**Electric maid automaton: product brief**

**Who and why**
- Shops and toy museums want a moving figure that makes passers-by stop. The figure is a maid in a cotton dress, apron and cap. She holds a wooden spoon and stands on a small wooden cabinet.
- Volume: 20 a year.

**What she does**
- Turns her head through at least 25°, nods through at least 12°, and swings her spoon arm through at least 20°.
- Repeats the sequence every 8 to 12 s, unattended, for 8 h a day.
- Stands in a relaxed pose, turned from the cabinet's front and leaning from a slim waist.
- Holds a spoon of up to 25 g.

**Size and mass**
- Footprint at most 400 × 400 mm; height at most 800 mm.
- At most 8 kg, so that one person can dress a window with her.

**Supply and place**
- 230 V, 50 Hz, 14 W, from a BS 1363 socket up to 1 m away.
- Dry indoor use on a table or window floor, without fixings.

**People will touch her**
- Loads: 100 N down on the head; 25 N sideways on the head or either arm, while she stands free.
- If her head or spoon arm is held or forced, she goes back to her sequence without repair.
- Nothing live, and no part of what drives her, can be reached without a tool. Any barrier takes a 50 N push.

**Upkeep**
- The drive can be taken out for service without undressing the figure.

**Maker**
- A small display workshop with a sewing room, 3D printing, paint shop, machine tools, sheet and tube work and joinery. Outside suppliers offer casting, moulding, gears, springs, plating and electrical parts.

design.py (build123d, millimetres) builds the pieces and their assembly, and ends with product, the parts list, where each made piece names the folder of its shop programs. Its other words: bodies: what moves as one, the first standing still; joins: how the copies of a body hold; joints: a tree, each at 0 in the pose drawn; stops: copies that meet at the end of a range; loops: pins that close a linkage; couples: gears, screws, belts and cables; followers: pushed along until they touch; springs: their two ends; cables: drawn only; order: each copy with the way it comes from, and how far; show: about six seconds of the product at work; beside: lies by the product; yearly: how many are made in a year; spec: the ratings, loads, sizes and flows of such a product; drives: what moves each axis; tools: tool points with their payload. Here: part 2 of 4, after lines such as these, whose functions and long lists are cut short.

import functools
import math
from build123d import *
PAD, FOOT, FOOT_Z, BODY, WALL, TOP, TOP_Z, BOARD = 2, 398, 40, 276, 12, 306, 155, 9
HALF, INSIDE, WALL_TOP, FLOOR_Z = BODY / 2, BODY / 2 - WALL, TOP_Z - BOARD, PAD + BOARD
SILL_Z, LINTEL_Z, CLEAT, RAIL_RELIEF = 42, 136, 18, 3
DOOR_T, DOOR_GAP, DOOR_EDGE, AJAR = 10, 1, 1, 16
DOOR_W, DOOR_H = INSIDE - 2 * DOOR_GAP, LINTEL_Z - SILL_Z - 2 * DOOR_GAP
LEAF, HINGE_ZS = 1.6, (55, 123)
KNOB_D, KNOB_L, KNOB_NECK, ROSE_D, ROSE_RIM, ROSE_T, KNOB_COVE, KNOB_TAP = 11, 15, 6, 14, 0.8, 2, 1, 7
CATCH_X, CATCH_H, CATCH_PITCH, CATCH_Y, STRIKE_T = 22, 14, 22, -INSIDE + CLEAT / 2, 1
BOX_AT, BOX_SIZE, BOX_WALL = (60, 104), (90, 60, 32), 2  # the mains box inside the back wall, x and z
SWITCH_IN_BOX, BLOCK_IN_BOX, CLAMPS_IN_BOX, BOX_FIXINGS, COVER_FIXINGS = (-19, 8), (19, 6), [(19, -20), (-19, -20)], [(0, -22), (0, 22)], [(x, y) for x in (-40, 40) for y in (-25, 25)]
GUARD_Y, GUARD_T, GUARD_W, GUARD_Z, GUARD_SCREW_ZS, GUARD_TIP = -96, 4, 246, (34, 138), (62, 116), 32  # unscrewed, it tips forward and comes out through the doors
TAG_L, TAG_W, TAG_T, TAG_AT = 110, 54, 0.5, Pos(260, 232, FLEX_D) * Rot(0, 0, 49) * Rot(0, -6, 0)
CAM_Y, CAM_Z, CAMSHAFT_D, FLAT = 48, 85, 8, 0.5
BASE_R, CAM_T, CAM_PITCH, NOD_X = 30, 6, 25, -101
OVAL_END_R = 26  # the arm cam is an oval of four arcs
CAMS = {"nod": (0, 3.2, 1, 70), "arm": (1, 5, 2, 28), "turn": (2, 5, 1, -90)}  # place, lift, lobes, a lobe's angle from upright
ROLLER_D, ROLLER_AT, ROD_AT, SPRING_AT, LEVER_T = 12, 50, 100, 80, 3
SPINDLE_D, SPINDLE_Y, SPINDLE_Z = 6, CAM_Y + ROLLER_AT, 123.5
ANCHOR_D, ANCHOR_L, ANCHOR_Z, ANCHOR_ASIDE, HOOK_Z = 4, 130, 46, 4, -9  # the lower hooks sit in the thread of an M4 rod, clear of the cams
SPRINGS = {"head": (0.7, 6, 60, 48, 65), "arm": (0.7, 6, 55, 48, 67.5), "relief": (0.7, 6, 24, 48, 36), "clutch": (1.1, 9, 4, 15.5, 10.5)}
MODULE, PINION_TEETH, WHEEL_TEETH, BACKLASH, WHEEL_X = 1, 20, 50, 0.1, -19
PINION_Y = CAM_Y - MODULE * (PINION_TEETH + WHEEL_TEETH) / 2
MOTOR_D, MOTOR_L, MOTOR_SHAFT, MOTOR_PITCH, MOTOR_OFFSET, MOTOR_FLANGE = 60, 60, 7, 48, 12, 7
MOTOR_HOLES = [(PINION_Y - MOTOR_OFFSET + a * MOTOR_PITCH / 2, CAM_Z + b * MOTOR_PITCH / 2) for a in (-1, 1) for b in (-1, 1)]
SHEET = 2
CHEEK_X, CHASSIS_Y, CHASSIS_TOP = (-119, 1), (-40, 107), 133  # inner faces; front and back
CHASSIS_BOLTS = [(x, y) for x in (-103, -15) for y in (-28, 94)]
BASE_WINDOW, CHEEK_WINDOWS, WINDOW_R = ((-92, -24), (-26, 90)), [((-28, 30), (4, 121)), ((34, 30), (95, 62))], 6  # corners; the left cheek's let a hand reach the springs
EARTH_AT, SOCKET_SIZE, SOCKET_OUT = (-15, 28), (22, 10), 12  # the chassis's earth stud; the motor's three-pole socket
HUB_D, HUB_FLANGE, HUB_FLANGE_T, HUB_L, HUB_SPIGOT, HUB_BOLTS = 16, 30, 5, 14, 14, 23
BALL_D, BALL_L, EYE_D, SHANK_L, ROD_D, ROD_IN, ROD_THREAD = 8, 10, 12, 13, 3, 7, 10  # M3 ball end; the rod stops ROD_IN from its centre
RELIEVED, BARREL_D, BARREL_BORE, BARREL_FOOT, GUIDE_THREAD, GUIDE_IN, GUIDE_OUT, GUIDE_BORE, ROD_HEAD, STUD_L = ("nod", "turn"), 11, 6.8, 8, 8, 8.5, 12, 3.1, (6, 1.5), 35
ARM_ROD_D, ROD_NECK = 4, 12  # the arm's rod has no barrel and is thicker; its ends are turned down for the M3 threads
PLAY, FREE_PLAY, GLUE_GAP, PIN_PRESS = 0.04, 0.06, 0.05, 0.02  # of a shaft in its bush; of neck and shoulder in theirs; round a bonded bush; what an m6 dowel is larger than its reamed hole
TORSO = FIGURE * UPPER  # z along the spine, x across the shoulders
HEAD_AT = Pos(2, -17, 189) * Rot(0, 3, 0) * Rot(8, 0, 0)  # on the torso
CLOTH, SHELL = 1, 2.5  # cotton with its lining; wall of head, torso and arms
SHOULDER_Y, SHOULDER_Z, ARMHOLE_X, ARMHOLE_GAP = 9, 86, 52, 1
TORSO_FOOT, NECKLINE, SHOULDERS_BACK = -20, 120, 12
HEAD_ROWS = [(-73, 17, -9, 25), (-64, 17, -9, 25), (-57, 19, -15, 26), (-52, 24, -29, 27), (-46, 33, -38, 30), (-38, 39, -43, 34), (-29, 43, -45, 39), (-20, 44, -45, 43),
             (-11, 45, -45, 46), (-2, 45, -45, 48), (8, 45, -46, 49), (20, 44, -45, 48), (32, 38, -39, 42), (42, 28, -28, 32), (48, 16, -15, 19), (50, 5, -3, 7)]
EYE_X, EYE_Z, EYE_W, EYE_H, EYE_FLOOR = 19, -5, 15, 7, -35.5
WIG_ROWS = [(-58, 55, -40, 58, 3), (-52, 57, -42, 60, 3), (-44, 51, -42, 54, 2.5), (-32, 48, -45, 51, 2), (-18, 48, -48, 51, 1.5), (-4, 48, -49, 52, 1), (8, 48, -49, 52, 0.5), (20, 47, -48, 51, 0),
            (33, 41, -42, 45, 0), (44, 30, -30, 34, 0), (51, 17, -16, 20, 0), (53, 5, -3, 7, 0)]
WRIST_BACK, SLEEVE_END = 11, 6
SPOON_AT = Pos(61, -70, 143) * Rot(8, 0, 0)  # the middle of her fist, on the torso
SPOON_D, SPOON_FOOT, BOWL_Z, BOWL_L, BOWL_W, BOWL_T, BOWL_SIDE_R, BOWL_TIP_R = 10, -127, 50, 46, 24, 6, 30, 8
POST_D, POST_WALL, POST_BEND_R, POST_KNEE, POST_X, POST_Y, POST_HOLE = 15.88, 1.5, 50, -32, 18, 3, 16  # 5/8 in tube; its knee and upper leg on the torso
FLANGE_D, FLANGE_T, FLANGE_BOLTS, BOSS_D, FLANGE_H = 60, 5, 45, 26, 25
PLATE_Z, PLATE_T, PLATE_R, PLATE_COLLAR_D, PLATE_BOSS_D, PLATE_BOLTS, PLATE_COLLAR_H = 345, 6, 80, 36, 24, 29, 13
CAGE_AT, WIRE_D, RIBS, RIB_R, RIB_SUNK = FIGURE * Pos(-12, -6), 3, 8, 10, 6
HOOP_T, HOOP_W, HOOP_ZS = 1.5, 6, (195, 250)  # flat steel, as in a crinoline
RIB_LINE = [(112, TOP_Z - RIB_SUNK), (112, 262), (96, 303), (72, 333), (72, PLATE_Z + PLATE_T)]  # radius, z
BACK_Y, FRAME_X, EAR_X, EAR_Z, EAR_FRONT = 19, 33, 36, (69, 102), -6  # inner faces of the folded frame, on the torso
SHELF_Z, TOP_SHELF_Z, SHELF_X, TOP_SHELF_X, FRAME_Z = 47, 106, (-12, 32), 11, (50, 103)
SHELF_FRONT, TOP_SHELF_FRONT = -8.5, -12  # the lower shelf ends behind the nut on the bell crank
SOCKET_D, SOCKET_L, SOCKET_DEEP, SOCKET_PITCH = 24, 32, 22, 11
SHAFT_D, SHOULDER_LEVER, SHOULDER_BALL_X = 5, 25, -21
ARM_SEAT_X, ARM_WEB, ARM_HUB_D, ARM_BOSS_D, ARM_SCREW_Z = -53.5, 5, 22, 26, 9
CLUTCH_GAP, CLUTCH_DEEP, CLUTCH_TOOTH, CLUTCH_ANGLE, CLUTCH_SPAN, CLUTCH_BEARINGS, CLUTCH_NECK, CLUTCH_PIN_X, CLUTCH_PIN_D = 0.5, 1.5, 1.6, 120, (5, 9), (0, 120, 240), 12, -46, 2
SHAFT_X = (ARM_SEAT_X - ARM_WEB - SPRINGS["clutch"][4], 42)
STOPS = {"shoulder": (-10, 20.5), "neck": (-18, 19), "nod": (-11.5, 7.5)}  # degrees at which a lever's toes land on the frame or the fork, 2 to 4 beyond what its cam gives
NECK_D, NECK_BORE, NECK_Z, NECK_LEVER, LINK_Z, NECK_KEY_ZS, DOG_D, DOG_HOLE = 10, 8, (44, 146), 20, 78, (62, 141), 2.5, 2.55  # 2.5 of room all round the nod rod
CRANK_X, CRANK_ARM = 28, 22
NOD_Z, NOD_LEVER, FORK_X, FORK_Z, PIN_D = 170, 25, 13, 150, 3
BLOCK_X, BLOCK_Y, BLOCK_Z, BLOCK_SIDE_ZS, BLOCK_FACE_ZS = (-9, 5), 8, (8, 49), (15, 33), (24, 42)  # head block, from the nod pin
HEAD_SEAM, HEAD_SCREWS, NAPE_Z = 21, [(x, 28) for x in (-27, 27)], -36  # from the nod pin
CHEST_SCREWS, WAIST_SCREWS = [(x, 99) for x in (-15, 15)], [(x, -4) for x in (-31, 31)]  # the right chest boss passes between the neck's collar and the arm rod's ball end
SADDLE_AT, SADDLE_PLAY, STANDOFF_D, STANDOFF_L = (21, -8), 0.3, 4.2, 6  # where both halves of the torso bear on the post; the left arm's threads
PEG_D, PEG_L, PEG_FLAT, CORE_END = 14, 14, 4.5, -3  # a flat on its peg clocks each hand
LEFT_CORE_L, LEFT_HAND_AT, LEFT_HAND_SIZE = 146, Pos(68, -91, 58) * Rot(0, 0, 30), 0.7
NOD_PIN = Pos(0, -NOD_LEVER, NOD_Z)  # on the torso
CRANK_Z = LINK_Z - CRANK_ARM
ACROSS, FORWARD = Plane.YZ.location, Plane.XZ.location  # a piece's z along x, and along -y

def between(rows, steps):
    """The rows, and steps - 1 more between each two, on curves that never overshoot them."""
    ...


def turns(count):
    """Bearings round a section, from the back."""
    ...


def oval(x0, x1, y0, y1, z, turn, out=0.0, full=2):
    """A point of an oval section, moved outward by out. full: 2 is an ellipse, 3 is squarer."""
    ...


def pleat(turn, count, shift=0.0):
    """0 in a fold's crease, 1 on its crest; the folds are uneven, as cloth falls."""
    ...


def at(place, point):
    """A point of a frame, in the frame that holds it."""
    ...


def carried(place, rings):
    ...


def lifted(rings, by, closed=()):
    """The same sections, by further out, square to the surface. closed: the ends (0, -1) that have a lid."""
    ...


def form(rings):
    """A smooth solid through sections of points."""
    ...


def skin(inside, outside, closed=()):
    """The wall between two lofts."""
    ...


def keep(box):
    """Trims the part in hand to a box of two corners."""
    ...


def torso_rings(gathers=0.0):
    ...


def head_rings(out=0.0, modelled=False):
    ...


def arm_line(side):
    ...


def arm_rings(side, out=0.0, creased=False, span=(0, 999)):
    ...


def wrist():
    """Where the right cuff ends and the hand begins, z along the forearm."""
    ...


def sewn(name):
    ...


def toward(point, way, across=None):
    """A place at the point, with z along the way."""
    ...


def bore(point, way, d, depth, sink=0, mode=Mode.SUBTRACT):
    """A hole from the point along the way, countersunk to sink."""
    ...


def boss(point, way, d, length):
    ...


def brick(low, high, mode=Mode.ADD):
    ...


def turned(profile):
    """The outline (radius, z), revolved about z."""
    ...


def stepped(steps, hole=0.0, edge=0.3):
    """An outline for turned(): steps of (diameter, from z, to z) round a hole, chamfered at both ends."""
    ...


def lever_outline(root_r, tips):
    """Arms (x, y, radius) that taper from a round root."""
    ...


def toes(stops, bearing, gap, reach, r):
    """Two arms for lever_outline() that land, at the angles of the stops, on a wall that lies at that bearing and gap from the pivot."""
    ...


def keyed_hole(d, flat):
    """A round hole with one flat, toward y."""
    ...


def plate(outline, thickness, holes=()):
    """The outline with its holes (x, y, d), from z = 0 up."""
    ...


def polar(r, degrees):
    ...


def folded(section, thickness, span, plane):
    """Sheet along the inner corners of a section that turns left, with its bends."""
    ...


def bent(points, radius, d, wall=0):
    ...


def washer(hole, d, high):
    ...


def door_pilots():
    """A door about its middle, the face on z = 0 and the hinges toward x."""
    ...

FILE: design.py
STRIKE_AT = [(CATCH_X - INSIDE / 2, s * (CATCH_H / 2 + 1 - (LINTEL_Z - SILL_Z) / 2)) for s in (1, -1)]  # right door, left door


def door(strike):
    with BuildPart() as part:
        brick((-DOOR_W / 2, -DOOR_H / 2, -DOOR_T), (DOOR_W / 2, DOOR_H / 2, 0))
        chamfer(part.faces().sort_by(Axis.Z)[-1].edges(), DOOR_EDGE)
        bore((0, 0, 0), (0, 0, -1), 3.3, DOOR_T)
        for x, y in door_pilots():
            bore((x, y, 0), (0, 0, -1), 1.4, 7)
        bore((*strike, -DOOR_T), (0, 0, 1), 1.4, 6)
    return part.part


def make_right_door():
    return door(STRIKE_AT[0])


def make_left_door():
    return door(STRIKE_AT[1])


def make_knob():
    with BuildPart() as part:
        with BuildSketch(Plane.XZ):
            Polygon((0, 0), (ROSE_D / 2, 0), (ROSE_D / 2, ROSE_RIM), (KNOB_NECK / 2, ROSE_T), (KNOB_NECK / 2, KNOB_L - KNOB_D / 2), (0, KNOB_L - KNOB_D / 2), align=None)
            with Locations((0, KNOB_L - KNOB_D / 2)):
                Circle(KNOB_D / 2)
            split(bisect_by=Plane.YZ)
            fillet([v for v in vertices() if abs(v.X - KNOB_NECK / 2) < 0.01], KNOB_COVE)
        revolve(axis=Axis.Z)
        bore((0, 0, 0), (0, 0, 1), 3, KNOB_TAP)
        bore((0, 0, 0), (0, 0, 1), 2.5, KNOB_TAP + 2)
    return part.part


def make_tag():
    a, b = TAG_L / 2, TAG_W / 2
    return plate(Polygon((-a, -b), (a - 12, -b), (a, 12 - b), (a, b - 12), (a - 12, b), (-a, b), align=None), TAG_T, [(a - 9, 0, 5)])


# ---------------------------------------------------------------- chassis and drive
GUARD_FIXINGS = [(s * (INSIDE - CLEAT / 2), z) for s in (-1, 1) for z in GUARD_SCREW_ZS]


def make_guard():
    with BuildSketch() as outline:
        with Locations((0, sum(GUARD_Z) / 2)):
            RectangleRounded(GUARD_W, GUARD_Z[1] - GUARD_Z[0], 3)
    return plate(outline.sketch, GUARD_T, [(x, z, 3.3) for x, z in GUARD_FIXINGS])


def windows(corners):
    with BuildSketch() as openings:
        for low, high in corners:
            with Locations(low):
                RectangleRounded(high[0] - low[0], high[1] - low[1], WINDOW_R, align=Align.MIN)
    return openings.sketch


def cheek_holes(motor):
    """y, z, diameter."""
    both = [(CAM_Y, CAM_Z, 12), (SPINDLE_Y, SPINDLE_Z, 6.2), (SPINDLE_Y - SPRING_AT, ANCHOR_Z, ANCHOR_D + 0.2)]
    return both + motor * [(PINION_Y, CAM_Z, 14.2), (*EARTH_AT, 4.5), *((y, z, 4.5) for y, z in MOTOR_HOLES)]


def make_chassis():
    left, right = CHEEK_X
    with BuildPart() as part:
        add(folded([(left, CHASSIS_TOP), (left, FLOOR_Z + SHEET), (right, FLOOR_Z + SHEET), (right, CHASSIS_TOP)], SHEET, (-CHASSIS_Y[1], -CHASSIS_Y[0]), Plane.XZ))
        fillet(part.edges().filter_by(Axis.X).group_by(Axis.Z)[-1], 5)
        for x, side in ((left, -1), (right, 1)):
            for y, z, d in cheek_holes(side > 0):
                bore((x, y, z), (side, 0, 0), d, SHEET)
        for x, y in CHASSIS_BOLTS:
            bore((x, y, FLOOR_Z), (0, 0, 1), 4.5, SHEET)
        extrude(Plane.XY.offset(FLOOR_Z) * windows([BASE_WINDOW]), SHEET, mode=Mode.SUBTRACT)
        extrude(Plane.YZ.offset(left) * windows(CHEEK_WINDOWS), -SHEET, mode=Mode.SUBTRACT)
    return part.part


CAMSHAFT_X, CAMSHAFT_FLAT = (CHEEK_X[0] - 6, CHEEK_X[1] + 6), (NOD_X + CAM_T / 2, WHEEL_X)


def make_camshaft():
    with BuildPart() as part:
        add(turned(stepped([(CAMSHAFT_D - PLAY, *CAMSHAFT_X)], edge=0.5)))
        brick((-4, CAMSHAFT_D / 2 - FLAT, CAMSHAFT_FLAT[0]), (4, 5, CAMSHAFT_FLAT[1]), Mode.SUBTRACT)
    return part.part


SPINDLE_X, CLIP_GROOVE = (CHEEK_X[0] - SHEET - 3, CHEEK_X[1] + SHEET + 3), 0.75
SPINDLE_GROOVES = (CHEEK_X[0] - SHEET - 0.2 - CLIP_GROOVE, CHEEK_X[1] + SHEET + 0.2)


def make_spindle():  # grooves for DIN 6799 5
    with BuildPart() as part:
        add(turned(stepped([(SPINDLE_D - PLAY, *SPINDLE_X)], edge=0.5)))
        for z in SPINDLE_GROOVES:
            with Locations((0, 0, z)):
                add(washer(5, 8, CLIP_GROOVE), mode=Mode.SUBTRACT)
    return part.part


HUB_HOLES = [polar(HUB_BOLTS / 2, a) for a in (30, 150, 270)]
HUB_PROFILE, HUB_SET_Z = stepped([(HUB_SPIGOT - 0.06, 0.5 - CAM_T, 0), (HUB_FLANGE, 0, HUB_FLANGE_T), (HUB_D, HUB_FLANGE_T, HUB_L)], CAMSHAFT_D), 9.5


def make_hub():
    with BuildPart() as part:
        add(turned(HUB_PROFILE))
        for x, y in HUB_HOLES:
            bore((x, y, 0), (0, 0, 1), 3, HUB_FLANGE_T)
        bore((0, 0, HUB_SET_Z), (0, 1, 0), 4, HUB_D)
    return part.part


def cam_outline(name):
    _, lift, lobes, angle = CAMS[name]
    with BuildSketch() as outline:
        if lobes == 1:
            with Locations(polar(lift / 2, 90 + angle)):
                Circle(BASE_R + lift / 2)
        else:
            end = BASE_R + lift - OVAL_END_R
            side_r = (end**2 + BASE_R**2 - OVAL_END_R**2) / (2 * (BASE_R - OVAL_END_R))
            meet = Vector(0, end) + Vector(side_r - BASE_R, end).normalized() * OVAL_END_R
            with BuildLine(mode=Mode.PRIVATE) as line:
                for s in (-1, 1):
                    ThreePointArc((meet.X, s * meet.Y), (0, s * (BASE_R + lift)), (-meet.X, s * meet.Y))
                    ThreePointArc((s * meet.X, meet.Y), (s * BASE_R, 0), (s * meet.X, -meet.Y))
            add(Face(line.wire()).rotate(Axis.Z, angle))
    return outline.sketch


CAM_HOLES = [(0, 0, HUB_SPIGOT), *((x, y, 3.4) for x, y in HUB_HOLES)]


def make_nod_cam():
    return plate(cam_outline("nod"), CAM_T, CAM_HOLES)


def make_arm_cam():
    return plate(cam_outline("arm"), CAM_T, CAM_HOLES)


def make_turn_cam():
    return plate(cam_outline("turn"), CAM_T, CAM_HOLES)


def gear_outline(teeth):
    """Involute teeth of 20 degrees, one of them on x."""
    pitch, angle = MODULE * teeth / 2, math.radians(20)
    base, tip, root = pitch * math.cos(angle), pitch + MODULE, pitch - 1.25 * MODULE
    roll = lambda r: math.sqrt(max((r / base) ** 2 - 1, 0)) - math.acos(min(base / r, 1))
    half = lambda r: math.degrees((math.pi * MODULE / 2 - BACKLASH) / (2 * pitch) + roll(pitch) - roll(r))
    radii = [max(base, root), (max(base, root) + tip) / 2, tip]
    with BuildSketch() as outline:
        with BuildLine():
            for a in (k * 360 / teeth for k in range(teeth)):
                for s in (-1, 1):
                    ThreePointArc(*(polar(r, a + s * half(r)) for r in radii))
                    if base > root:
                        Line(polar(root, a + s * half(base)), polar(base, a + s * half(base)))
                Line(polar(tip, a - half(tip)), polar(tip, a + half(tip)))
                Line(polar(root, a + half(root)), polar(root, a + 360 / teeth - half(root)))
        make_face()
    return outline.sketch


def make_wheel():
    return plate(gear_outline(WHEEL_TEETH), CAM_T, CAM_HOLES)


PINION_FACE, PINION_L, PINION_HUB, PINION_SET_Z = 8, 17, 16, 12.5


def make_pinion():
    with BuildPart() as part:
        add(plate(gear_outline(PINION_TEETH), PINION_FACE))
        boss((0, 0, PINION_FACE), (0, 0, 1), PINION_HUB, PINION_L - PINION_FACE)
        bore((0, 0, 0), (0, 0, 1), MOTOR_SHAFT, PINION_L)
        bore((0, 0, PINION_SET_Z), (1, 0, 0), 4, PINION_HUB)
    return part.part


LEVER_SEAT, TAB_W, TAB_L = 9, 10, 17
TAB_X, TAB_HOLE_Z = BALL_L / 2 + LEVER_T - ROD_AT, LEVER_T + BALL_L / 2  # the tab's inner face, and its thread
CAM_LEVER_HOLES = [(0, 0, LEVER_SEAT), (-ROLLER_AT, 0, 3.2), (-SPRING_AT, HOOK_Z + 4, 3)]


def cam_lever_outline(tip):
    with BuildSketch() as outline:
        add(lever_outline(8, [(-SPRING_AT, 0, TAB_W / 2)]))
        with Locations((tip, 0)):
            Rectangle(-SPRING_AT - tip, TAB_W, align=(Align.MIN, Align.CENTER))
        with Locations((-SPRING_AT, HOOK_Z + 4)):
            Circle(4)
    return outline.sketch


def make_cam_lever():  # its tip is folded to a tab, so that the rod's screw faces the doors
    with BuildPart() as part:
        add(plate(cam_lever_outline(TAB_X + 2 * LEVER_T), LEVER_T, CAM_LEVER_HOLES))
        add(folded([(TAB_X, TAB_L), (TAB_X, LEVER_T), (TAB_X + 2 * LEVER_T, LEVER_T)], LEVER_T, (-TAB_W / 2, TAB_W / 2), Plane.XZ))
        bore((TAB_X, 0, TAB_HOLE_Z), (-1, 0, 0), 3, LEVER_T)
    return part.part


LEVER_BOSS_PROFILE = stepped([(LEVER_SEAT - 0.1, -2, LEVER_T), (12, LEVER_T, CAM_PITCH - 2.2)], SPINDLE_D)
ROLLER_PROFILE = stepped([(8, 0.1, 2), (ROLLER_D, 2, 2 + CAM_T)], 5)
ROLLER_PIN_PROFILE = stepped([(5 - PLAY, 0, CAM_T + 2.2), (8, CAM_T + 2.2, BALL_L)], 3.1, 0.2)


def make_lever_boss():
    return turned(LEVER_BOSS_PROFILE)


def make_roller():
    return turned(ROLLER_PROFILE)


def make_roller_pin():
    return turned(ROLLER_PIN_PROFILE)


def spring(name):  # the lever springs' hooks, which reach 6.5 further round the rod and through the lever, are left out
    wire, d, _, _, fitted = SPRINGS[name]
    return washer(d - 2 * wire, d, fitted)


def make_relief_spring():
    return spring("relief")


def make_clutch_spring():
    return spring("clutch")


def make_head_spring():
    return spring("head")


def make_arm_spring():
    return spring("arm")


def cam_x(name):
    return NOD_X + CAMS[name][0] * CAM_PITCH


def lever_tilt(name, reach):
    """How far a lever's tip is turned down when its roller lies on the cam, or at that distance from the camshaft."""
    low, high, cam = -8, 8, cam_outline(name).face()
    for _ in range(24):
        tilt = (low + high) / 2
        y, z = polar(ROLLER_AT, 180 + tilt)
        centre = Vector(SPINDLE_Y + y - CAM_Y, SPINDLE_Z + z - CAM_Z)
        gap = centre.length - reach if reach else cam.distance_to(centre)
        low, high = (tilt, high) if gap > ROLLER_D / 2 else (low, tilt)
    return low


@functools.cache
def lever_place(name):
    return Pos(cam_x(name) - BALL_L / 2 - LEVER_T, SPINDLE_Y, SPINDLE_Z) * ACROSS * Rot(0, 0, lever_tilt(name, 0))


def lever_range(name):
    return [round(lever_tilt(name, BASE_R + up) - lever_tilt(name, 0), 2) for up in (CAMS[name][1], 0)]


@functools.cache
def rod_ends(name):
    """The centres of a rod's two balls."""
    if name == "link":
        return at(TORSO, (CRANK_X, -NECK_LEVER, LINK_Z)), at(TORSO, (0, -NECK_LEVER, LINK_Z))
    upper = {"nod": (0, 0, NOD_Z), "arm": (SHOULDER_BALL_X, SHOULDER_Y - SHOULDER_LEVER, SHOULDER_Z), "turn": (CRANK_X - CRANK_ARM, -NECK_LEVER, CRANK_Z)}[name]
    return at(lever_place(name), (-ROD_AT, 0, TAB_HOLE_Z)), at(TORSO, upper)


def rod_way(name):
    a, b = rod_ends(name)
    return (b - a).normalized()


# along a head rod, from the centre of its lower ball: the spring's seat, the rod's head, the barrel's mouth, and how far the rod sinks until it meets the stud
SPRING_SEAT = SHANK_L + BARREL_FOOT
ROD_FOOT = SPRING_SEAT + SPRINGS["relief"][4]
BARREL_TOP = ROD_FOOT + ROD_HEAD[1] + GUIDE_IN
RELIEF_TRAVEL = ROD_FOOT - ROD_IN - STUD_L
BARREL_PROFILE = stepped([(BARREL_D, SHANK_L, BARREL_TOP)])
GUIDE_PROFILE, GUIDE_RELIEF = stepped([(GUIDE_THREAD, BARREL_TOP - GUIDE_IN, BARREL_TOP), (BARREL_D, BARREL_TOP, BARREL_TOP + GUIDE_OUT)], GUIDE_BORE, 0.8), (6.4, 2.5)


def make_relief_barrel():  # tapped M8 for the guide and M3 for the stud
    with BuildPart() as part:
        add(turned(BARREL_PROFILE))
        bore((0, 0, SHANK_L), (0, 0, 1), ROD_D, BARREL_FOOT)
        bore((0, 0, SPRING_SEAT), (0, 0, 1), BARREL_BORE, BARREL_TOP)
        bore((0, 0, BARREL_TOP), (0, 0, -1), GUIDE_THREAD, GUIDE_IN + 2)
    return part.part


def make_relief_guide():  # M8, with a relief at the shoulder; the rod slides and swivels in it
    with BuildPart() as part:
        add(turned(GUIDE_PROFILE))
        with Locations((0, 0, BARREL_TOP - GUIDE_RELIEF[1])):
            add(washer(GUIDE_RELIEF[0], BARREL_D, GUIDE_RELIEF[1]), mode=Mode.SUBTRACT)
    return part.part


def rod_length(name):
    a, b = rod_ends(name)
    return round((b - a).length - ROD_IN - (ROD_FOOT if name in RELIEVED else ROD_IN))


def rod_crossing(name, z):
    a, way = rod_ends(name)[0], rod_way(name)
    p = a + way * ((z - a.Z) / way.Z)
    return round(p.X), round(p.Y)


def rod(name):  # M3 at the top; at the foot a head that lies in the relief barrel
    d, high = ROD_HEAD
    return turned(stepped([(d, 0, high), (ROD_D, high, rod_length(name))]))


def make_nod_rod():
    return rod("nod")


def make_arm_rod():  # M3 at both ends
    length = rod_length("arm")
    return turned(stepped([(ROD_D, 0, ROD_NECK), (ARM_ROD_D, ROD_NECK, length - ROD_NECK), (ROD_D, length - ROD_NECK, length)]))


def make_turn_rod():
    return rod("turn")


# ---------------------------------------------------------------- post and skirt cage
KNEE = at(TORSO, (POST_X, POST_Y, POST_KNEE))
POST_AT = Pos(KNEE.X, KNEE.Y, 0)
POST_LINE = [(0, 0, TOP_Z), (0, 0, KNEE.Z), tuple(at(POST_AT.inverse() * TORSO, (POST_X, POST_Y, SHELF_Z - SHEET - SOCKET_L + SOCKET_DEEP)))]
FLANGE_TAPS, PLATE_COLLAR_HOLES = [polar(FLANGE_BOLTS / 2, a) for a in (45, 135, 225, 315)], [polar(PLATE_BOLTS / 2, a) for a in (30, 150, 270)]
FLANGE_HOLES = [(KNEE.X + x, KNEE.Y + y) for x, y in FLANGE_TAPS]
RIB_PLACES = [CAGE_AT * Rot(0, 0, (k + 0.5) * 360 / RIBS) for k in range(RIBS)]
RIB_FEET, RIB_HEADS = ([tuple(at(place, (r, 0, 0)))[:2] for place in RIB_PLACES] for r in (RIB_LINE[0][0], RIB_LINE[-1][0]))
FLANGE_PROFILE, FLANGE_SET_ZS = stepped([(FLANGE_D, 0, FLANGE_T), (BOSS_D, FLANGE_T, FLANGE_H)], POST_HOLE, 0.5), (10, 20)
PLATE_COLLAR_PROFILE, PLATE_COLLAR_SET_Z = stepped([(PLATE_COLLAR_D, 0, 3), (PLATE_BOSS_D, 3, PLATE_COLLAR_H)], POST_HOLE, 0.5), 8
HOOP_R = RIB_LINE[0][0] + (WIRE_D + HOOP_T) / 2


SOCKET_PROFILE, SOCKET_SET_ZS = stepped([(SOCKET_D, -SOCKET_L, 0)], edge=0.5), (-SOCKET_L + 5, -SOCKET_L + 16)
SOCKET = TORSO * Pos(POST_X, POST_Y, SHELF_Z - SHEET)
# a key screw in the flange and one in the socket enter the post's wall, so that she can't be twisted or lifted off
POST_HOLES = [(place.position, Plane(place).z_dir, 4.1, POST_WALL + 1) for place in (toward((POST_D / 2, 0, TOP_Z + FLANGE_SET_ZS[0]), (-1, 0, 0)),
                                                                                   POST_AT.inverse() * SOCKET * toward((0, POST_D / 2, SOCKET_SET_ZS[1]), (0, -1, 0)))]


def make_post():
    with BuildPart() as part:
        add(bent(POST_LINE, POST_BEND_R, POST_D, POST_WALL))
        for hole in POST_HOLES:
            bore(*hole)
    return part.part


def make_post_flange():
    with BuildPart() as part:
        add(turned(FLANGE_PROFILE))
        for x, y in FLANGE_TAPS:
            bore((x, y, 0), (0, 0, 1), 4, FLANGE_T)
        for z in FLANGE_SET_ZS:
            bore((0, 0, z), (1, 0, 0), 4, BOSS_D / 2)
    return part.part


def make_plate_collar():
    with BuildPart() as part:
        add(turned(PLATE_COLLAR_PROFILE))
        for x, y in PLATE_COLLAR_HOLES:
            bore((x, y, 0), (0, 0, 1), 3, 3)
        bore((0, 0, PLATE_COLLAR_SET_Z), (0, 1, 0), 4, BOSS_D / 2)
    return part.part


PLATE_COLLAR_AT = POST_AT * Pos(0, 0, PLATE_Z) * Rot(0, 180, 0) * Rot(0, 0, -40)
PLATE_CENTRE, ROD_ASIDE = tuple(CAGE_AT.position)[:2], 5


def waist_plate_holes():
    return ([(KNEE.X, KNEE.Y, POST_HOLE + 0.5)] + [(x, y, WIRE_D + 0.1) for x, y in RIB_HEADS]
            + [(*tuple(at(PLATE_COLLAR_AT, (x, y, 0)))[:2], 3.4) for x, y in PLATE_COLLAR_HOLES])


def rod_window():  # wide enough for the ball ends, and for a barrel to pass beside the collar
    (nod, arm, (x, y)) = (rod_crossing(name, PLATE_Z + PLATE_T / 2) for name in CAMS)
    with BuildSketch() as window:
        Polygon(nod, arm, (x, y - ROD_ASIDE), align=None)
        offset(amount=10)
    return window.sketch


def make_waist_plate():
    with BuildSketch() as outline:
        with Locations(PLATE_CENTRE):
            Circle(PLATE_R)
        add(rod_window(), mode=Mode.SUBTRACT)
    return plate(outline.sketch, PLATE_T, waist_plate_holes())


def make_rib():
    return bent([(r, 0, z) for r, z in RIB_LINE], RIB_R, WIRE_D)


def make_hoop():
    with BuildPart() as part:
        Cylinder(HOOP_R + HOOP_T / 2, HOOP_W)
        Cylinder(HOOP_R - HOOP_T / 2, HOOP_W, mode=Mode.SUBTRACT)
    return part.part


PETTICOAT_LINE = [(HOOP_R + HOOP_T / 2, TOP_Z + 25), (HOOP_R + HOOP_T / 2, 263), (100, 304), (PLATE_R, PLATE_Z - 12), (PLATE_R, PLATE_Z + PLATE_T)]


def make_petticoat():
    return turned(PETTICOAT_LINE + [(r + CLOTH, z) for r, z in PETTICOAT_LINE[::-1]])


# ---------------------------------------------------------------- shoulders and neck
# Each pair of seats is reamed in one pass. The bushes slip in, so that their bores keep their size, and are bonded while a setting bar holds them in line.
SHOULDER_BUSH_D, NECK_BUSH_D, NECK_BUSH_L, SHIM = 8, 12, 4, 1
SHOULDER_BUSH_PROFILE = stepped([(SHOULDER_BUSH_D - GLUE_GAP, -4, 0), (10, 0, 1)], SHAFT_D, 0.2)
NECK_BUSH_PROFILE = stepped([(NECK_BUSH_D - GLUE_GAP, -SHEET, 0), (15, 0, NECK_BUSH_L)], NECK_D, 0.2)
NECK_PLATE_Z = LINK_Z - BALL_L / 2 - SHEET
SOCKET_HOLES = [(POST_X + s * SOCKET_PITCH / 2, POST_Y) for s in (-1, 1)]
# holes of the frame's faces: two coordinates, diameter, and how each is finished
FRAME_HOLES = {
    "back": [(CRANK_X, CRANK_Z, 4.2, ""), *((x, z, 3.2, "") for x, z in CHEST_SCREWS)],
    "right": [(SHOULDER_Y, SHOULDER_Z, SHOULDER_BUSH_D, "in line")],
    "left": [(SHOULDER_Y, SHOULDER_Z, SHOULDER_BUSH_D, "in line"), *((SHOULDER_Y, SHOULDER_Z + s * ARM_SCREW_Z, STANDOFF_D, "ream") for s in (-1, 1))],
    "bottom": [(0, 0, NECK_BUSH_D, "in line"), *((x, y, 3.4, "") for x, y in SOCKET_HOLES)],
    "top": [(0, 0, NECK_BUSH_D, "in line")],
}


def frame_hole(face, a, b):
    """Where a hole of the frame begins, inside, and its way out."""
    return {"back": ((a, BACK_Y, b), (0, 1, 0)), "right": ((-EAR_X, a, b), (-1, 0, 0)), "left": ((EAR_X, a, b), (1, 0, 0)), "bottom": ((a, b, SHELF_Z), (0, 0, -1)), "top": ((a, b, TOP_SHELF_Z), (0, 0, 1))}[face]


def make_shoulder_frame():
    with BuildPart() as part:
        brick((-FRAME_X, BACK_Y, FRAME_Z[0]), (FRAME_X, BACK_Y + SHEET, FRAME_Z[1]))
        add(folded([(EAR_X, EAR_FRONT), (EAR_X, BACK_Y), (-EAR_X, BACK_Y), (-EAR_X, EAR_FRONT)], SHEET, EAR_Z, Plane.XY))
        add(folded([(SHELF_FRONT, SHELF_Z), (BACK_Y, SHELF_Z), (BACK_Y, CRANK_Z)], SHEET, SHELF_X, Plane.YZ))
        add(folded([(BACK_Y, SHOULDER_Z), (BACK_Y, TOP_SHELF_Z), (TOP_SHELF_FRONT, TOP_SHELF_Z)], SHEET, (-TOP_SHELF_X, TOP_SHELF_X), Plane.YZ))
        for face, holes in FRAME_HOLES.items():
            for a, b, d, _ in holes:
                bore(*frame_hole(face, a, b), d, SHEET)
    return part.part


def make_post_socket():
    with BuildPart() as part:
        add(turned(SOCKET_PROFILE))
        bore((0, 0, -SOCKET_L), (0, 0, 1), POST_HOLE, SOCKET_DEEP)
        for side in (-1, 1):
            bore((side * SOCKET_PITCH / 2, 0, 0), (0, 0, -1), 3, SOCKET_L - SOCKET_DEEP)
        for z in SOCKET_SET_ZS:
            bore((0, 0, z), (0, 1, 0), 4, SOCKET_D)
    return part.part


def make_shoulder_bush():
    return turned(SHOULDER_BUSH_PROFILE)


def make_neck_bush():
    return turned(NECK_BUSH_PROFILE)


SHAFT_TAP, SHAFT_FLAT = 9, (-35, -28)


def make_shoulder_shaft():  # tapped M3 at the arm's end
    with BuildPart() as part:
        add(turned(stepped([(SHAFT_D - FREE_PLAY, *SHAFT_X)], edge=0.3)))
        bore((0, 0, SHAFT_X[0]), (0, 0, 1), 3, SHAFT_TAP)
        bore((0, 0, SHAFT_X[0]), (0, 0, 1), 2.5, SHAFT_TAP + 2)
        bore((0, -SHAFT_D, CLUTCH_PIN_X), (0, 1, 0), CLUTCH_PIN_D - PIN_PRESS, 2 * SHAFT_D)
        brick((-3, SHAFT_D / 2 - FLAT, SHAFT_FLAT[0]), (3, 3, SHAFT_FLAT[1]), Mode.SUBTRACT)
    return part.part


SHOULDER_SEAT, NECK_SEAT, CRANK_SEAT = (10, 3.5), (14, 6), 8  # diameter, and the flat that clocks a lever on its hub
SHOULDER_PLATE_X, CLUTCH_X = SHOULDER_BALL_X - BALL_L / 2 - SHEET, ARM_SEAT_X + CLUTCH_GAP
# hubs: diameter, bore, where the body begins and ends, its seat, and the set screw's z and thread
HUBS = {
    "shoulder": (12, SHAFT_D, (-EAR_X + 1.2, SHOULDER_PLATE_X), SHOULDER_SEAT, -31.5, 3),
    "neck": (16, NECK_D, (SHELF_Z + NECK_BUSH_L + SHIM, NECK_PLATE_Z), NECK_SEAT, NECK_KEY_ZS[0], 4),
    "fork": (16, NECK_BORE + 1, (NECK_Z[1] - 9, FORK_Z - SHEET), NECK_SEAT, NECK_KEY_ZS[1], 4),
}
FRICTION_HUB_PROFILE = stepped([(ARM_HUB_D, CLUTCH_X, CLUTCH_X + 3.5), (CLUTCH_NECK, CLUTCH_X + 3.5, -EAR_X - 4.2)], SHAFT_D)


def hub_profile(name):
    d, hole, (z0, z1), (seat, _), _, _ = HUBS[name]
    return stepped([(d, z0, z1), (seat - 0.1, z1, z1 + SHEET + 0.5)], hole)


def hub(name):
    d, _, (_, top), (_, flat), z, thread = HUBS[name]
    with BuildPart() as part:
        add(turned(hub_profile(name)))
        brick((-d, flat - GLUE_GAP, top), (d, d, top + d), Mode.SUBTRACT)
        bore((0, 0, z), (0, 1, 0), thread, d)
    return part.part


def clutch_teeth(high, span):
    """Radial vees whose points lie on the floor of the hub's grooves, cut off at that height above the arm's face."""
    point, spread = CLUTCH_GAP + CLUTCH_DEEP, math.tan(math.radians(CLUTCH_ANGLE / 2))
    with BuildPart() as teeth:
        for bearing in CLUTCH_BEARINGS:
            with BuildSketch(Plane(Rot(0, 0, bearing) * ACROSS).offset(span[0])):
                Polygon((-point * spread, ARM_SEAT_X), (point * spread, ARM_SEAT_X), *((s * (point - high) * spread, ARM_SEAT_X + high) for s in ((1, -1) if high < point else (1,))), align=None)
            extrude(amount=span[1] - span[0])
    return teeth.part


def make_friction_hub():  # pinned to the shaft
    with BuildPart() as part:
        add(turned(FRICTION_HUB_PROFILE))
        add(clutch_teeth(CLUTCH_GAP + CLUTCH_DEEP, (0, ARM_HUB_D)), mode=Mode.SUBTRACT)
        bore((0, -CLUTCH_NECK / 2, CLUTCH_PIN_X), (0, 1, 0), CLUTCH_PIN_D - PIN_PRESS, CLUTCH_NECK)
    return part.part


def make_shoulder_hub():
    return hub("shoulder")


def make_neck_hub():
    return hub("neck")


def make_fork_boss():  # it stands on the neck tube's end
    with BuildPart() as part:
        add(hub("fork"))
        bore((0, 0, NECK_Z[1]), (0, 0, -1), NECK_D, NECK_D)
    return part.part


# small levers: radius at the root, arms (x, y, radius), holes (x, y, d), and the keyed seat with its bearing
LEVERS = {
    "shoulder": (7.5, [(-SHOULDER_LEVER, 0, 4), *toes(STOPS["shoulder"], 0, BACK_Y - SHOULDER_Y, 14, 2.5)], [(-SHOULDER_LEVER, 0, 3.2)], (SHOULDER_SEAT, 0)),
    "neck": (10, [(0, -NECK_LEVER, 4), *toes(STOPS["neck"], 90, BACK_Y, 21, 3)], [(0, -NECK_LEVER, 3.2)], (NECK_SEAT, 90)),
    "crank": (6.5, [(-CRANK_ARM, 0, 4), (0, CRANK_ARM, 4)], [(0, 0, CRANK_SEAT), (-CRANK_ARM, 0, 3.2), (0, CRANK_ARM, 3.2)], None),
    "nod": (6.5, [(NOD_LEVER, 0, 4), (0, BLOCK_SIDE_ZS[1], 4.5), *toes(STOPS["nod"], -90, NOD_Z - FORK_Z, 22, 3)], [(0, 0, CRANK_SEAT), (NOD_LEVER, 0, 3.2), *((0, z, 3.2) for z in BLOCK_SIDE_ZS)], None),
}


def lever(name):
    root, arms, holes, seat = LEVERS[name]
    with BuildPart() as part:
        add(plate(lever_outline(root, arms), SHEET, holes))
        if seat:
            extrude(Rot(0, 0, seat[1]) * keyed_hole(*seat[0]), SHEET, mode=Mode.SUBTRACT)
    return part.part


def make_shoulder_lever():
    return lever("shoulder")


def make_neck_lever():
    return lever("neck")


def make_bell_crank():
    return lever("crank")


def make_nod_lever():
    return lever("nod")


CRANK_FACE = -NECK_LEVER + BALL_L / 2 + SHEET  # the bell crank's back
CRANK_BOSS_PROFILE = stepped([(10, -8, 0), (CRANK_SEAT - 0.1, 0, SHEET + 0.5)], SHAFT_D)
PILLAR_STEP, PILLAR_GROOVE, PILLAR_TAP = BACK_Y - CRANK_FACE - 8.1, BACK_Y - CRANK_FACE + SHEET + 0.6, 9
PILLAR_PROFILE = stepped([(10, 0, PILLAR_STEP), (SHAFT_D - PLAY, PILLAR_STEP, PILLAR_GROOVE + 2.5)])
NOD_BOSS_PROFILE = stepped([(10, 0.2 - FORK_X, BALL_L / 2), (CRANK_SEAT - 0.1, BALL_L / 2, FORK_X - 0.2)], PIN_D + 0.05)


def make_crank_boss():
    return turned(CRANK_BOSS_PROFILE)

def make_crank_pillar():  # groove for DIN 6799 4
    with BuildPart() as part:
        add(turned(PILLAR_PROFILE))
        with Locations((0, 0, PILLAR_GROOVE)):
            add(washer(4, 8, CLIP_GROOVE), mode=Mode.SUBTRACT)
        bore((0, 0, 0), (0, 0, 1), 4, PILLAR_TAP)
        bore((0, 0, 0), (0, 0, 1), 3.3, PILLAR_TAP + 3)
    return part.part


def make_nod_boss():
    return turned(NOD_BOSS_PROFILE)


def make_neck_tube():  # two holes in one line take the dog points of the hub's screw and of the fork's
    with BuildPart() as part:
        add(turned(stepped([(NECK_D - FREE_PLAY, *NECK_Z)], NECK_BORE, 0.2)))
        for z in NECK_KEY_ZS:
            bore((0, 0, z), (0, 1, 0), DOG_HOLE, NECK_D)
    return part.part


FORK_Y, FORK_RIM, FORK_EAR = (-NOD_LEVER - 17, 10), 8, 7  # its floor, which takes the nod lever's toes; the height of its rims; the radius of its ears


def make_fork():
    with BuildPart() as part:
        add(folded([(-FORK_X, FORK_Z + FORK_RIM), (-FORK_X, FORK_Z), (FORK_X, FORK_Z), (FORK_X, FORK_Z + FORK_RIM)], SHEET, (-FORK_Y[1], -FORK_Y[0]), Plane.XZ))
        for x in (-FORK_X - SHEET, FORK_X):
            brick((x, -NOD_LEVER - FORK_EAR, FORK_Z + FORK_RIM), (x + SHEET, -NOD_LEVER + FORK_EAR, NOD_Z))
            boss((x, -NOD_LEVER, NOD_Z), (1, 0, 0), 2 * FORK_EAR, SHEET)
        extrude(Pos(0, 0, FORK_Z) * Rot(0, 0, 90) * keyed_hole(*NECK_SEAT), -SHEET, mode=Mode.SUBTRACT)
        bore((-FORK_X - SHEET, -NOD_LEVER, NOD_Z), (1, 0, 0), PIN_D - PIN_PRESS, 2 * (FORK_X + SHEET))
    return part.part


BLOCK_MID = sum(BLOCK_X) / 2
HEAD_BLOCK_HOLES = [((BLOCK_X[1], 0, z), (-1, 0, 0), 2.1, 10) for z in BLOCK_SIDE_ZS] + [((BLOCK_MID, BLOCK_Y, z), (0, -1, 0), 3.2, 2 * BLOCK_Y) for z in BLOCK_FACE_ZS]


def make_head_block():
    with BuildPart() as part:
        brick((BLOCK_X[0], -BLOCK_Y, BLOCK_Z[0]), (BLOCK_X[1], BLOCK_Y, BLOCK_Z[1]))
        for hole in HEAD_BLOCK_HOLES:
            bore(*hole)
    return part.part


# ---------------------------------------------------------------- costume: cut from flat panels, sewn, gathered and hemmed
# Each garment is drawn as it is worn, as one wall: the seam allowances and hems that lie inside it are left out
def make_skirt():
    return sewn("skirt")


def make_apron():
    return sewn("apron")


def make_waistband():
    return sewn("waistband")


def make_bodice_front():
    return sewn("bodice_front")


def make_bodice_back():
    return sewn("bodice_back")


def make_right_collar():
    return sewn("right_collar")


def make_left_collar():
    return sewn("left_collar")


def make_right_sleeve():
    return sewn("right_sleeve")


def make_right_forearm_sleeve():
    return sewn("right_forearm_sleeve")


def make_right_cuff():
    return sewn("right_cuff")


def make_left_sleeve():
    return sewn("left_sleeve")


def make_cap():
    return sewn("cap")


def make_cap_band():
    return sewn("cap_band")


def make_wig():
    outside = [[oval(-w, w, y0, y1, z, t, deep * (pleat(t, 18, z / 14) - 0.5)) for t in turns(108)] for z, w, y0, y1, deep in between(WIG_ROWS, 2)]
    scalp = [(z, w - 7, y0 + 7, y1 - 7) for z, w, y0, y1, _ in WIG_ROWS[:3]] + [(-30, 45, -45, 48), (-16, 45, -45, 48)] + HEAD_ROWS[-7:]
    inside = [[oval(-w, w, y0, y1, z, t) for t in turns(32)] for z, w, y0, y1 in between(scalp, 2)]
    with BuildPart() as wig:
        add(skin(inside, outside, (-1,)))
        with BuildSketch(Plane.YZ):
            Polygon((-80, -70), (8, -70), (-2, -40), (-16, -16), (-28, -2), (-34, 16), (-34, 33), (-80, 45), align=None)
        extrude(amount=80, both=True, mode=Mode.SUBTRACT)
    return wig.part


def pillars(within, places, y0, y1, d=8):
    """Bosses along y that end in the wall."""
    with BuildPart() as part:
        for x, z in places:
            boss((x, y0, z), (0, 1, 0), d, y1 - y0)
        add(within, mode=Mode.INTERSECT)
    return part.part


@functools.cache
def torso_shell():
    outside = torso_rings()
    middle = form(lifted(outside, -SHELL / 2))
    with BuildPart() as shell:
        add(skin(lifted(outside, -SHELL), outside))
        for x in (-ARMHOLE_X, ARMHOLE_X - SHELL):
            with BuildPart(mode=Mode.PRIVATE) as side:
                add(middle)
                keep(((x, -60, 0), (x + SHELL, 60, NECKLINE)))
            add(side.part)
        keep(((-ARMHOLE_X, -60, TORSO_FOOT), (ARMHOLE_X, 60, NECKLINE)))
        bore((-60, SHOULDER_Y, SHOULDER_Z), (1, 0, 0), ARM_BOSS_D + 1, 120)
    return shell.part, middle


def saddle(within, y0, y1):
    """A boss from the wall that ends in a seat on the post."""
    with BuildPart() as part:
        add(pillars(within, [SADDLE_AT], y0, y1))
        bore((POST_X, POST_Y, TORSO_FOOT), (0, 0, 1), POST_D + SADDLE_PLAY, 30)
    return part.part


def make_torso_front():
    shell, middle = torso_shell()
    with BuildPart() as part:
        add(shell)
        keep(((-60, -60, -40), (60, SHOULDER_Y, 140)))
        add(saddle(middle, -60, POST_Y - 2))
        for places, y in ((CHEST_SCREWS, BACK_Y), (WAIST_SCREWS, SHOULDER_Y)):
            add(pillars(middle, places, -60, y, 7))
            for x, z in places:
                bore((x, y, z), (0, -1, 0), 2.3, 10)
    return part.part


def make_torso_back():
    shell, middle = torso_shell()
    with BuildPart() as part:
        add(shell)
        keep(((-60, SHOULDER_Y, -40), (60, 60, 140)))
        add(saddle(middle, SHOULDER_Y, 60))
        for places, y in ((CHEST_SCREWS, BACK_Y + SHEET), (WAIST_SCREWS, SHOULDER_Y)):
            add(pillars(middle, places, y, 60, 8))
            for x, z in places:
                bore((x, y, z), (0, 1, 0), 3.2, 40)
                bore((x, y + 3, z), (0, 1, 0), 6, 40)
    return part.part


ON_PIN = NOD_PIN.inverse() * HEAD_AT  # the head, seen from the nod pin
EYES = [ON_PIN * toward((s * EYE_X, EYE_FLOOR, EYE_Z), (0.42 * s, -1, 0)) for s in (-1, 1)]


def head_shell(back):
    """The wall of the head, and the solid within the middle of that wall. Its sections begin in the half that is cut away."""
    room, outside, middle = ([ring[back * len(ring) // 2:] + ring[:back * len(ring) // 2] for ring in carried(ON_PIN, rings)] for rings in (head_rings(-SHELL), head_rings(modelled=True), head_rings(-SHELL / 2)))
    return skin(room, outside, (-1,)), form(middle)


def make_head_front():
    shell, middle = head_shell(False)
    with BuildPart() as part:
        add(shell)
        keep(((-60, -70, -70), (60, HEAD_SEAM, 90)))
        for places, y in ((HEAD_SCREWS, HEAD_SEAM), ([(BLOCK_MID, z) for z in BLOCK_FACE_ZS], -BLOCK_Y)):
            add(pillars(middle, places, -70, y))
            for x, z in places:
                bore((x, y, z), (0, -1, 0), 2.3, 11)
        for eye in EYES:
            with BuildSketch(Plane(eye).offset(-2)):
                Ellipse(EYE_W / 2 + 2, EYE_H / 2 + 2)
            extrude(amount=3.2)
            with BuildSketch(Plane(eye)):
                Ellipse(EYE_W / 2, EYE_H / 2)
            extrude(amount=10, mode=Mode.SUBTRACT)
    return part.part


def make_head_back():
    shell, middle = head_shell(True)
    with BuildPart() as part:
        add(shell)
        keep(((-60, HEAD_SEAM, -70), (60, 90, 90)))
        add(pillars(middle, HEAD_SCREWS, HEAD_SEAM, 80, 9))
        for x, z in HEAD_SCREWS:
            bore((x, HEAD_SEAM, z), (0, 1, 0), 3.2, 50)
            bore((x, HEAD_SEAM + 3, z), (0, 1, 0), 6, 50)
        with BuildSketch(Plane.XZ.offset(-NOD_LEVER)):  # a notch in the nape, under the wig, clears the neck tube when she looks up
            with Locations((0, NAPE_Z)):
                RectangleRounded(NECK_D + 4, 30, 4, align=(Align.CENTER, Align.MAX))
        extrude(amount=-60, mode=Mode.SUBTRACT)
    return part.part


def core_end(side):
    """The end of an arm's core, z out of it."""
    line = arm_line(side)
    return wrist() * Pos(0, 0, CORE_END) if side < 0 else toward(line.position_at(LEFT_CORE_L / line.length), line.tangent_at(LEFT_CORE_L / line.length))


def arm_core(side, length):
    """An arm, hollow from below the shoulder, with a socket for the hand's peg."""
    with BuildPart() as part:
        add(form(arm_rings(side, span=(0, length + 7))))
        add(form(arm_rings(side, -SHELL, span=(46, length - PEG_L - 2))), mode=Mode.SUBTRACT)
        with Locations(core_end(side)):
            Cylinder(24, 24, align=(Align.CENTER, Align.CENTER, Align.MIN), mode=Mode.SUBTRACT)
        extrude(core_end(side) * keyed_hole(PEG_D + 0.2, PEG_FLAT + 0.1), -PEG_L - 10, mode=Mode.SUBTRACT)
        brick((min(0, -side * ARM_SEAT_X), -22, 50), (max(0, -side * ARM_SEAT_X), 50, 130), Mode.SUBTRACT)
    return part.part


def make_right_arm():
    with BuildPart() as part:
        add(arm_core(-1, arm_line(-1).length - WRIST_BACK + CORE_END))
        bore((ARM_SEAT_X, SHOULDER_Y, SHOULDER_Z), (-1, 0, 0), SHAFT_D + 0.3, 40)
        bore((ARM_SEAT_X - ARM_WEB, SHOULDER_Y, SHOULDER_Z), (-1, 0, 0), SPRINGS["clutch"][1] + 0.8, 40)
        add(Pos(0, SHOULDER_Y, SHOULDER_Z) * ACROSS * clutch_teeth(CLUTCH_TOOTH, CLUTCH_SPAN))
    return part.part


ARM_SCREW_SEAT = EAR_X + SHEET - STANDOFF_L + 25


def make_left_arm():
    with BuildPart() as part:
        add(arm_core(1, LEFT_CORE_L))
        boss((EAR_X + SHEET, SHOULDER_Y, SHOULDER_Z), (1, 0, 0), ARM_BOSS_D, -ARM_SEAT_X - EAR_X - SHEET + 1)
        bore((EAR_X + SHEET, SHOULDER_Y, SHOULDER_Z), (1, 0, 0), 9, 6)
        for z in (SHOULDER_Z - ARM_SCREW_Z, SHOULDER_Z + ARM_SCREW_Z):
            bore((EAR_X, SHOULDER_Y, z), (1, 0, 0), 3.4, 60)
            bore((ARM_SCREW_SEAT, SHOULDER_Y, z), (1, 0, 0), 6.2, 60)
    return part.part


def fist(size, socket):
    """A right hand closed round z, its back toward -y, with a peg for the socket."""
    finger, end = 5 * size, Plane(socket)
    rows = [(1, 10.5, 10.5), (0.8, 11, 10), (0.6, 14, 10), (0.4, 17.5, 9), (0.2, 19.5, 8), (0.06, 18.5, 6.5), (0, 13, 3)]  # share of the way to the wrist, half height, half thickness
    knuckles, rings = Vector(7, -11, 0) * size, []
    for share, high, thick in between(rows, 2):
        way = end.z_dir * share + Vector(1 - share, 0, 0)
        square = Plane(knuckles + (end.origin - knuckles) * share, x_dir=Vector(0, 0, 1).cross(way), z_dir=way)
        grown = size + (1 - size) * share**2
        rings.append([square.from_local_coords(oval(-thick * grown, thick * grown, -high * grown, high * grown, 0, t, full=2.3)) for t in turns(16)])
    with BuildPart() as hand:
        add(form(rings))
        boss(end.origin - end.z_dir * PEG_L, end.z_dir, PEG_D, PEG_L + 2)
        for z, reach in ((13, 9.6), (4.4, 10.2), (-4.4, 9.8), (-12.6, 9)):
            with Locations((0, 0, z * size)):
                Torus(reach * size, finger)
        root, tip = Vector(-26, -5, -4) * size, Vector(-11, 3, 15) * size  # thumb
        with Locations(toward(root, tip - root)):
            with BuildPart(mode=Mode.PRIVATE) as thumb:
                with BuildSketch(Plane.XZ):
                    SlotCenterPoint((0, (tip - root).length / 2), (0, 0), 2.2 * finger)
                    split(bisect_by=Plane.YZ)
                revolve(axis=Axis.Z)
            add(thumb.part)
    return hand.part


def peg_flat(socket):
    with Locations(socket * Pos(0, PEG_FLAT, 0)):
        Box(PEG_D, PEG_D / 2, PEG_L + 1, align=(Align.CENTER, Align.MIN, Align.MAX), mode=Mode.SUBTRACT)


def make_right_hand():
    with BuildPart() as part:
        add(fist(1, SPOON_AT.inverse() * core_end(-1)))
        peg_flat(SPOON_AT.inverse() * core_end(-1))
        bore((0, 0, -30), (0, 0, 1), SPOON_D + 0.3, 60)
        bore((0, 16, SPOON_PIN_Z), (0, -1, 0), 2.4, 27.5)
    return part.part


def make_left_hand():  # curled up inside the cuff
    socket = Plane(LEFT_HAND_AT.inverse() * core_end(1))
    flip = lambda v: Vector(-v.X, v.Y, v.Z)
    with BuildPart() as part:
        add(mirror(fist(LEFT_HAND_SIZE, toward(flip(socket.origin), flip(socket.z_dir))), Plane.YZ, mode=Mode.PRIVATE))
        peg_flat(socket.location)
    return part.part


SPOON_PIN_Z, HOLLOW_R, HOLLOW_DEEP, HOLLOW_RUN = 4.4, 10, 3.5, 14


def spoon_line():
    """The turned blank from foot to tip: radius, z, and the radius of the arc that leads there."""
    r, wide, low, top, apart = SPOON_D / 2, BOWL_W / 2, BOWL_Z - BOWL_L / 2, BOWL_Z + BOWL_L / 2, BOWL_SIDE_R - BOWL_TIP_R
    rise = math.sqrt(apart**2 - (BOWL_SIDE_R - wide) ** 2)
    crest = top - BOWL_TIP_R - rise
    swell = ((crest - low) ** 2 + (wide - r) ** 2) / (2 * (wide - r))
    return [(r - 1, SPOON_FOOT), (r, SPOON_FOOT + 1), (r, low), (wide, crest, swell), (BOWL_TIP_R * (BOWL_SIDE_R - wide) / apart, crest + rise * BOWL_SIDE_R / apart, BOWL_SIDE_R), (0, top, BOWL_TIP_R)]


def make_spoon():
    line, hollow_x = spoon_line(), HOLLOW_DEEP - BOWL_T / 2 - HOLLOW_R
    with BuildPart() as spoon:
        with BuildSketch(Plane.XZ):
            with BuildLine():
                Polyline(line[-1][:2], (0, SPOON_FOOT), *line[:3])
                for start, (r, z, arc) in zip(line[2:], line[3:]):
                    RadiusArc(start[:2], (r, z), -arc)
            make_face()
        revolve(axis=Axis.Z)
        for x in (BOWL_T / 2, -BOWL_T / 2 - BOWL_W):
            brick((x, -BOWL_W, BOWL_Z - BOWL_L / 2), (x + BOWL_W, BOWL_W, BOWL_Z + BOWL_L), Mode.SUBTRACT)
        with BuildSketch(Plane.XZ):
            with Locations((hollow_x, BOWL_Z)):
                SlotCenterToCenter(HOLLOW_RUN, 2 * HOLLOW_R, rotation=90)
            split(bisect_by=Plane.YZ.offset(hollow_x))
        revolve(axis=Axis((hollow_x, 0, 0), (0, 0, 1)), mode=Mode.SUBTRACT)
        bore((0, SPOON_D, SPOON_PIN_Z), (0, -1, 0), 2.1, 2 * SPOON_D)
    return spoon.part


# ---------------------------------------------------------------- where the pieces stand
UP, DOWN, EAST, WEST, NORTH, SOUTH = (0, 0, 1), (0, 0, -1), (1, 0, 0), (-1, 0, 0), (0, 1, 0), (0, -1, 0)
SIDES = (-1, 1)
HINGE_PINS = {s: (s * INSIDE, -HALF - LEAF, 0) for s in SIDES}
SWING = {-1: Pos(HINGE_PINS[-1]) * Rot(0, 0, -AJAR) * Pos(HINGE_PINS[-1]).inverse(), 1: Pos()}
DOOR = {s: SWING[s] * toward((s * INSIDE / 2, -HALF, (SILL_Z + LINTEL_Z) / 2), SOUTH, (s, 0, 0)) for s in SIDES}
HINGES = [(s, Pos(s * INSIDE, -HALF, z) * Rot(0, 90 - 90 * s, 0)) for s in SIDES for z in HINGE_ZS]
STRIKES = [DOOR[s] * toward((*STRIKE_AT[s < 0], -DOOR_T), DOWN) for s in SIDES]
BOX = Pos(BOX_AT[0], INSIDE, BOX_AT[1]) * FORWARD
SWITCH_AT, TERMINALS = BOX * Pos(SWITCH_IN_BOX) * Rot(180, 0, 0), BOX * Pos(*BLOCK_IN_BOX, BOX_WALL) * Rot(0, 0, -90)
CAMSHAFT = Pos(0, CAM_Y, CAM_Z) * ACROSS
HUB_PLACES = [CAMSHAFT * Pos(0, 0, cam_x(name) + CAM_T / 2) for name in CAMS] + [CAMSHAFT * Pos(0, 0, WHEEL_X) * Rot(0, 180, 0)]
MOTOR_AT = toward((CHEEK_X[1] + SHEET, PINION_Y, CAM_Z), WEST, UP)
PINION_AT = MOTOR_AT * Rot(0, 0, 9) * Pos(0, 0, CHEEK_X[1] + SHEET - WHEEL_X + 1) * Rot(180, 0, 0)
SPINDLE, ANCHOR = Pos(0, SPINDLE_Y, SPINDLE_Z) * ACROSS, Pos(0, SPINDLE_Y - SPRING_AT, ANCHOR_Z) * ACROSS
CAM_COLLARS = [CAMSHAFT * Pos(0, 0, x) for x in (CHEEK_X[0] + 2.1, CHEEK_X[1] - 10.1)]
LEVER_COLLARS = [SPINDLE * Pos(0, 0, x) * Rot(0, 0, 90) for x in (CHEEK_X[0] - 0.05, cam_x("turn") + CAM_PITCH - 10)]
MOTOR_PLUG = MOTOR_AT * Pos(0, -MOTOR_OFFSET, -MOTOR_L) * Rot(0, 180, 0)
EARTH_STUD = toward((CHEEK_X[1], *EARTH_AT), WEST, UP)
EARTH_TAG = EARTH_STUD * Pos(0, 0, -SHEET) * Rot(180, 0, 0)
SHAFT = TORSO * Pos(0, SHOULDER_Y, SHOULDER_Z) * ACROSS
PILLAR = TORSO * Pos(CRANK_X, BACK_Y, CRANK_Z) * FORWARD
CRANK = TORSO * Pos(CRANK_X, CRANK_FACE, CRANK_Z) * FORWARD
NECK = TORSO * Rot(0, 0, 90)
NECK_COLLAR = TORSO * Pos(0, 0, TOP_SHELF_Z - NECK_BUSH_L - NECK_D - 0.2) * Rot(0, 0, -90)
NOD = TORSO * NOD_PIN


def on_torso(way):
    return at(TORSO, way) - TORSO.position


# ball ends: link, which end, the way from the screw's head to its nut or the lever's tab, the lever's thickness, whether the head lies on the lever
BALL_ENDS = [*((name, 0, Plane(lever_place(name)).x_dir, LEVER_T, False) for name in CAMS), ("nod", 1, on_torso(WEST), SHEET, True), ("arm", 1, on_torso(EAST), SHEET, True),
             ("turn", 1, on_torso(NORTH), SHEET, False), ("link", 0, on_torso(NORTH), SHEET, False), ("link", 1, on_torso(UP), SHEET, True)]
BALL_SOCKETS = [toward(rod_ends(name)[end], rod_way(name) * (1 - 2 * end), way) for name, end, way, _, _ in BALL_ENDS]
BALLS = [toward(rod_ends(name)[end], way) * Rot(0, 90, 0) for name, end, way, _, _ in BALL_ENDS]
BALL_SCREWS = [toward(rod_ends(name)[end] - way * (BALL_L / 2 + t * first), -way) for name, end, way, t, first in BALL_ENDS]
BALL_NUTS = [toward(rod_ends(name)[end] + way * (BALL_L / 2 + t * (not first)), way) for name, end, way, t, first in BALL_ENDS[3:]]
BARRELS = [BALL_SOCKETS[list(CAMS).index(name)] for name in RELIEVED]
ROLLERS = [lever_place(name) * Pos(-ROLLER_AT, 0, LEVER_T) for name in CAMS]
SPRING_ENDS = [(Vector(cam_x(name) - (BALL_L + LEVER_T) / 2 - ANCHOR_ASIDE, SPINDLE_Y - SPRING_AT, ANCHOR_Z + ANCHOR_D / 2), at(lever_place(name), (-SPRING_AT, HOOK_Z, LEVER_T / 2))) for name in CAMS]
SET_M4 = ([place * toward((0, CAMSHAFT_D / 2 - FLAT + 5, HUB_SET_Z), NORTH) for place in HUB_PLACES] + [PINION_AT * toward((MOTOR_SHAFT / 2 - FLAT + 5, 0, PINION_SET_Z), EAST)]
          + [place * toward(((d - PLAY) / 2 + 5, 0, 4), EAST) for places, d in ((CAM_COLLARS, CAMSHAFT_D), (LEVER_COLLARS, SPINDLE_D)) for place in places]
          + [POST_AT * toward((POST_D / 2 + 5, 0, TOP_Z + FLANGE_SET_ZS[1]), EAST)] + [PLATE_COLLAR_AT * toward((0, POST_D / 2 + 5, PLATE_COLLAR_SET_Z), NORTH)]
          + [SOCKET * toward((0, POST_D / 2 + 5, SOCKET_SET_ZS[0]), NORTH)])
KEY_SCREWS = [POST_AT * toward((BOSS_D / 2, 0, TOP_Z + FLANGE_SET_ZS[0]), EAST), SOCKET * toward((0, SOCKET_D / 2, SOCKET_SET_ZS[1]), NORTH)]
SET_M3, SET_M5 = SHAFT * toward((0, SHAFT_D / 2 - FLAT + 4, HUBS["shoulder"][4]), NORTH), NECK_COLLAR * toward(((NECK_D - FREE_PLAY) / 2 + 5, 0, NECK_D / 2), EAST)
DOG_SCREWS = [NECK * toward((0, (NECK_D - FREE_PLAY) / 2 + 4, z), NORTH) for z in NECK_KEY_ZS]
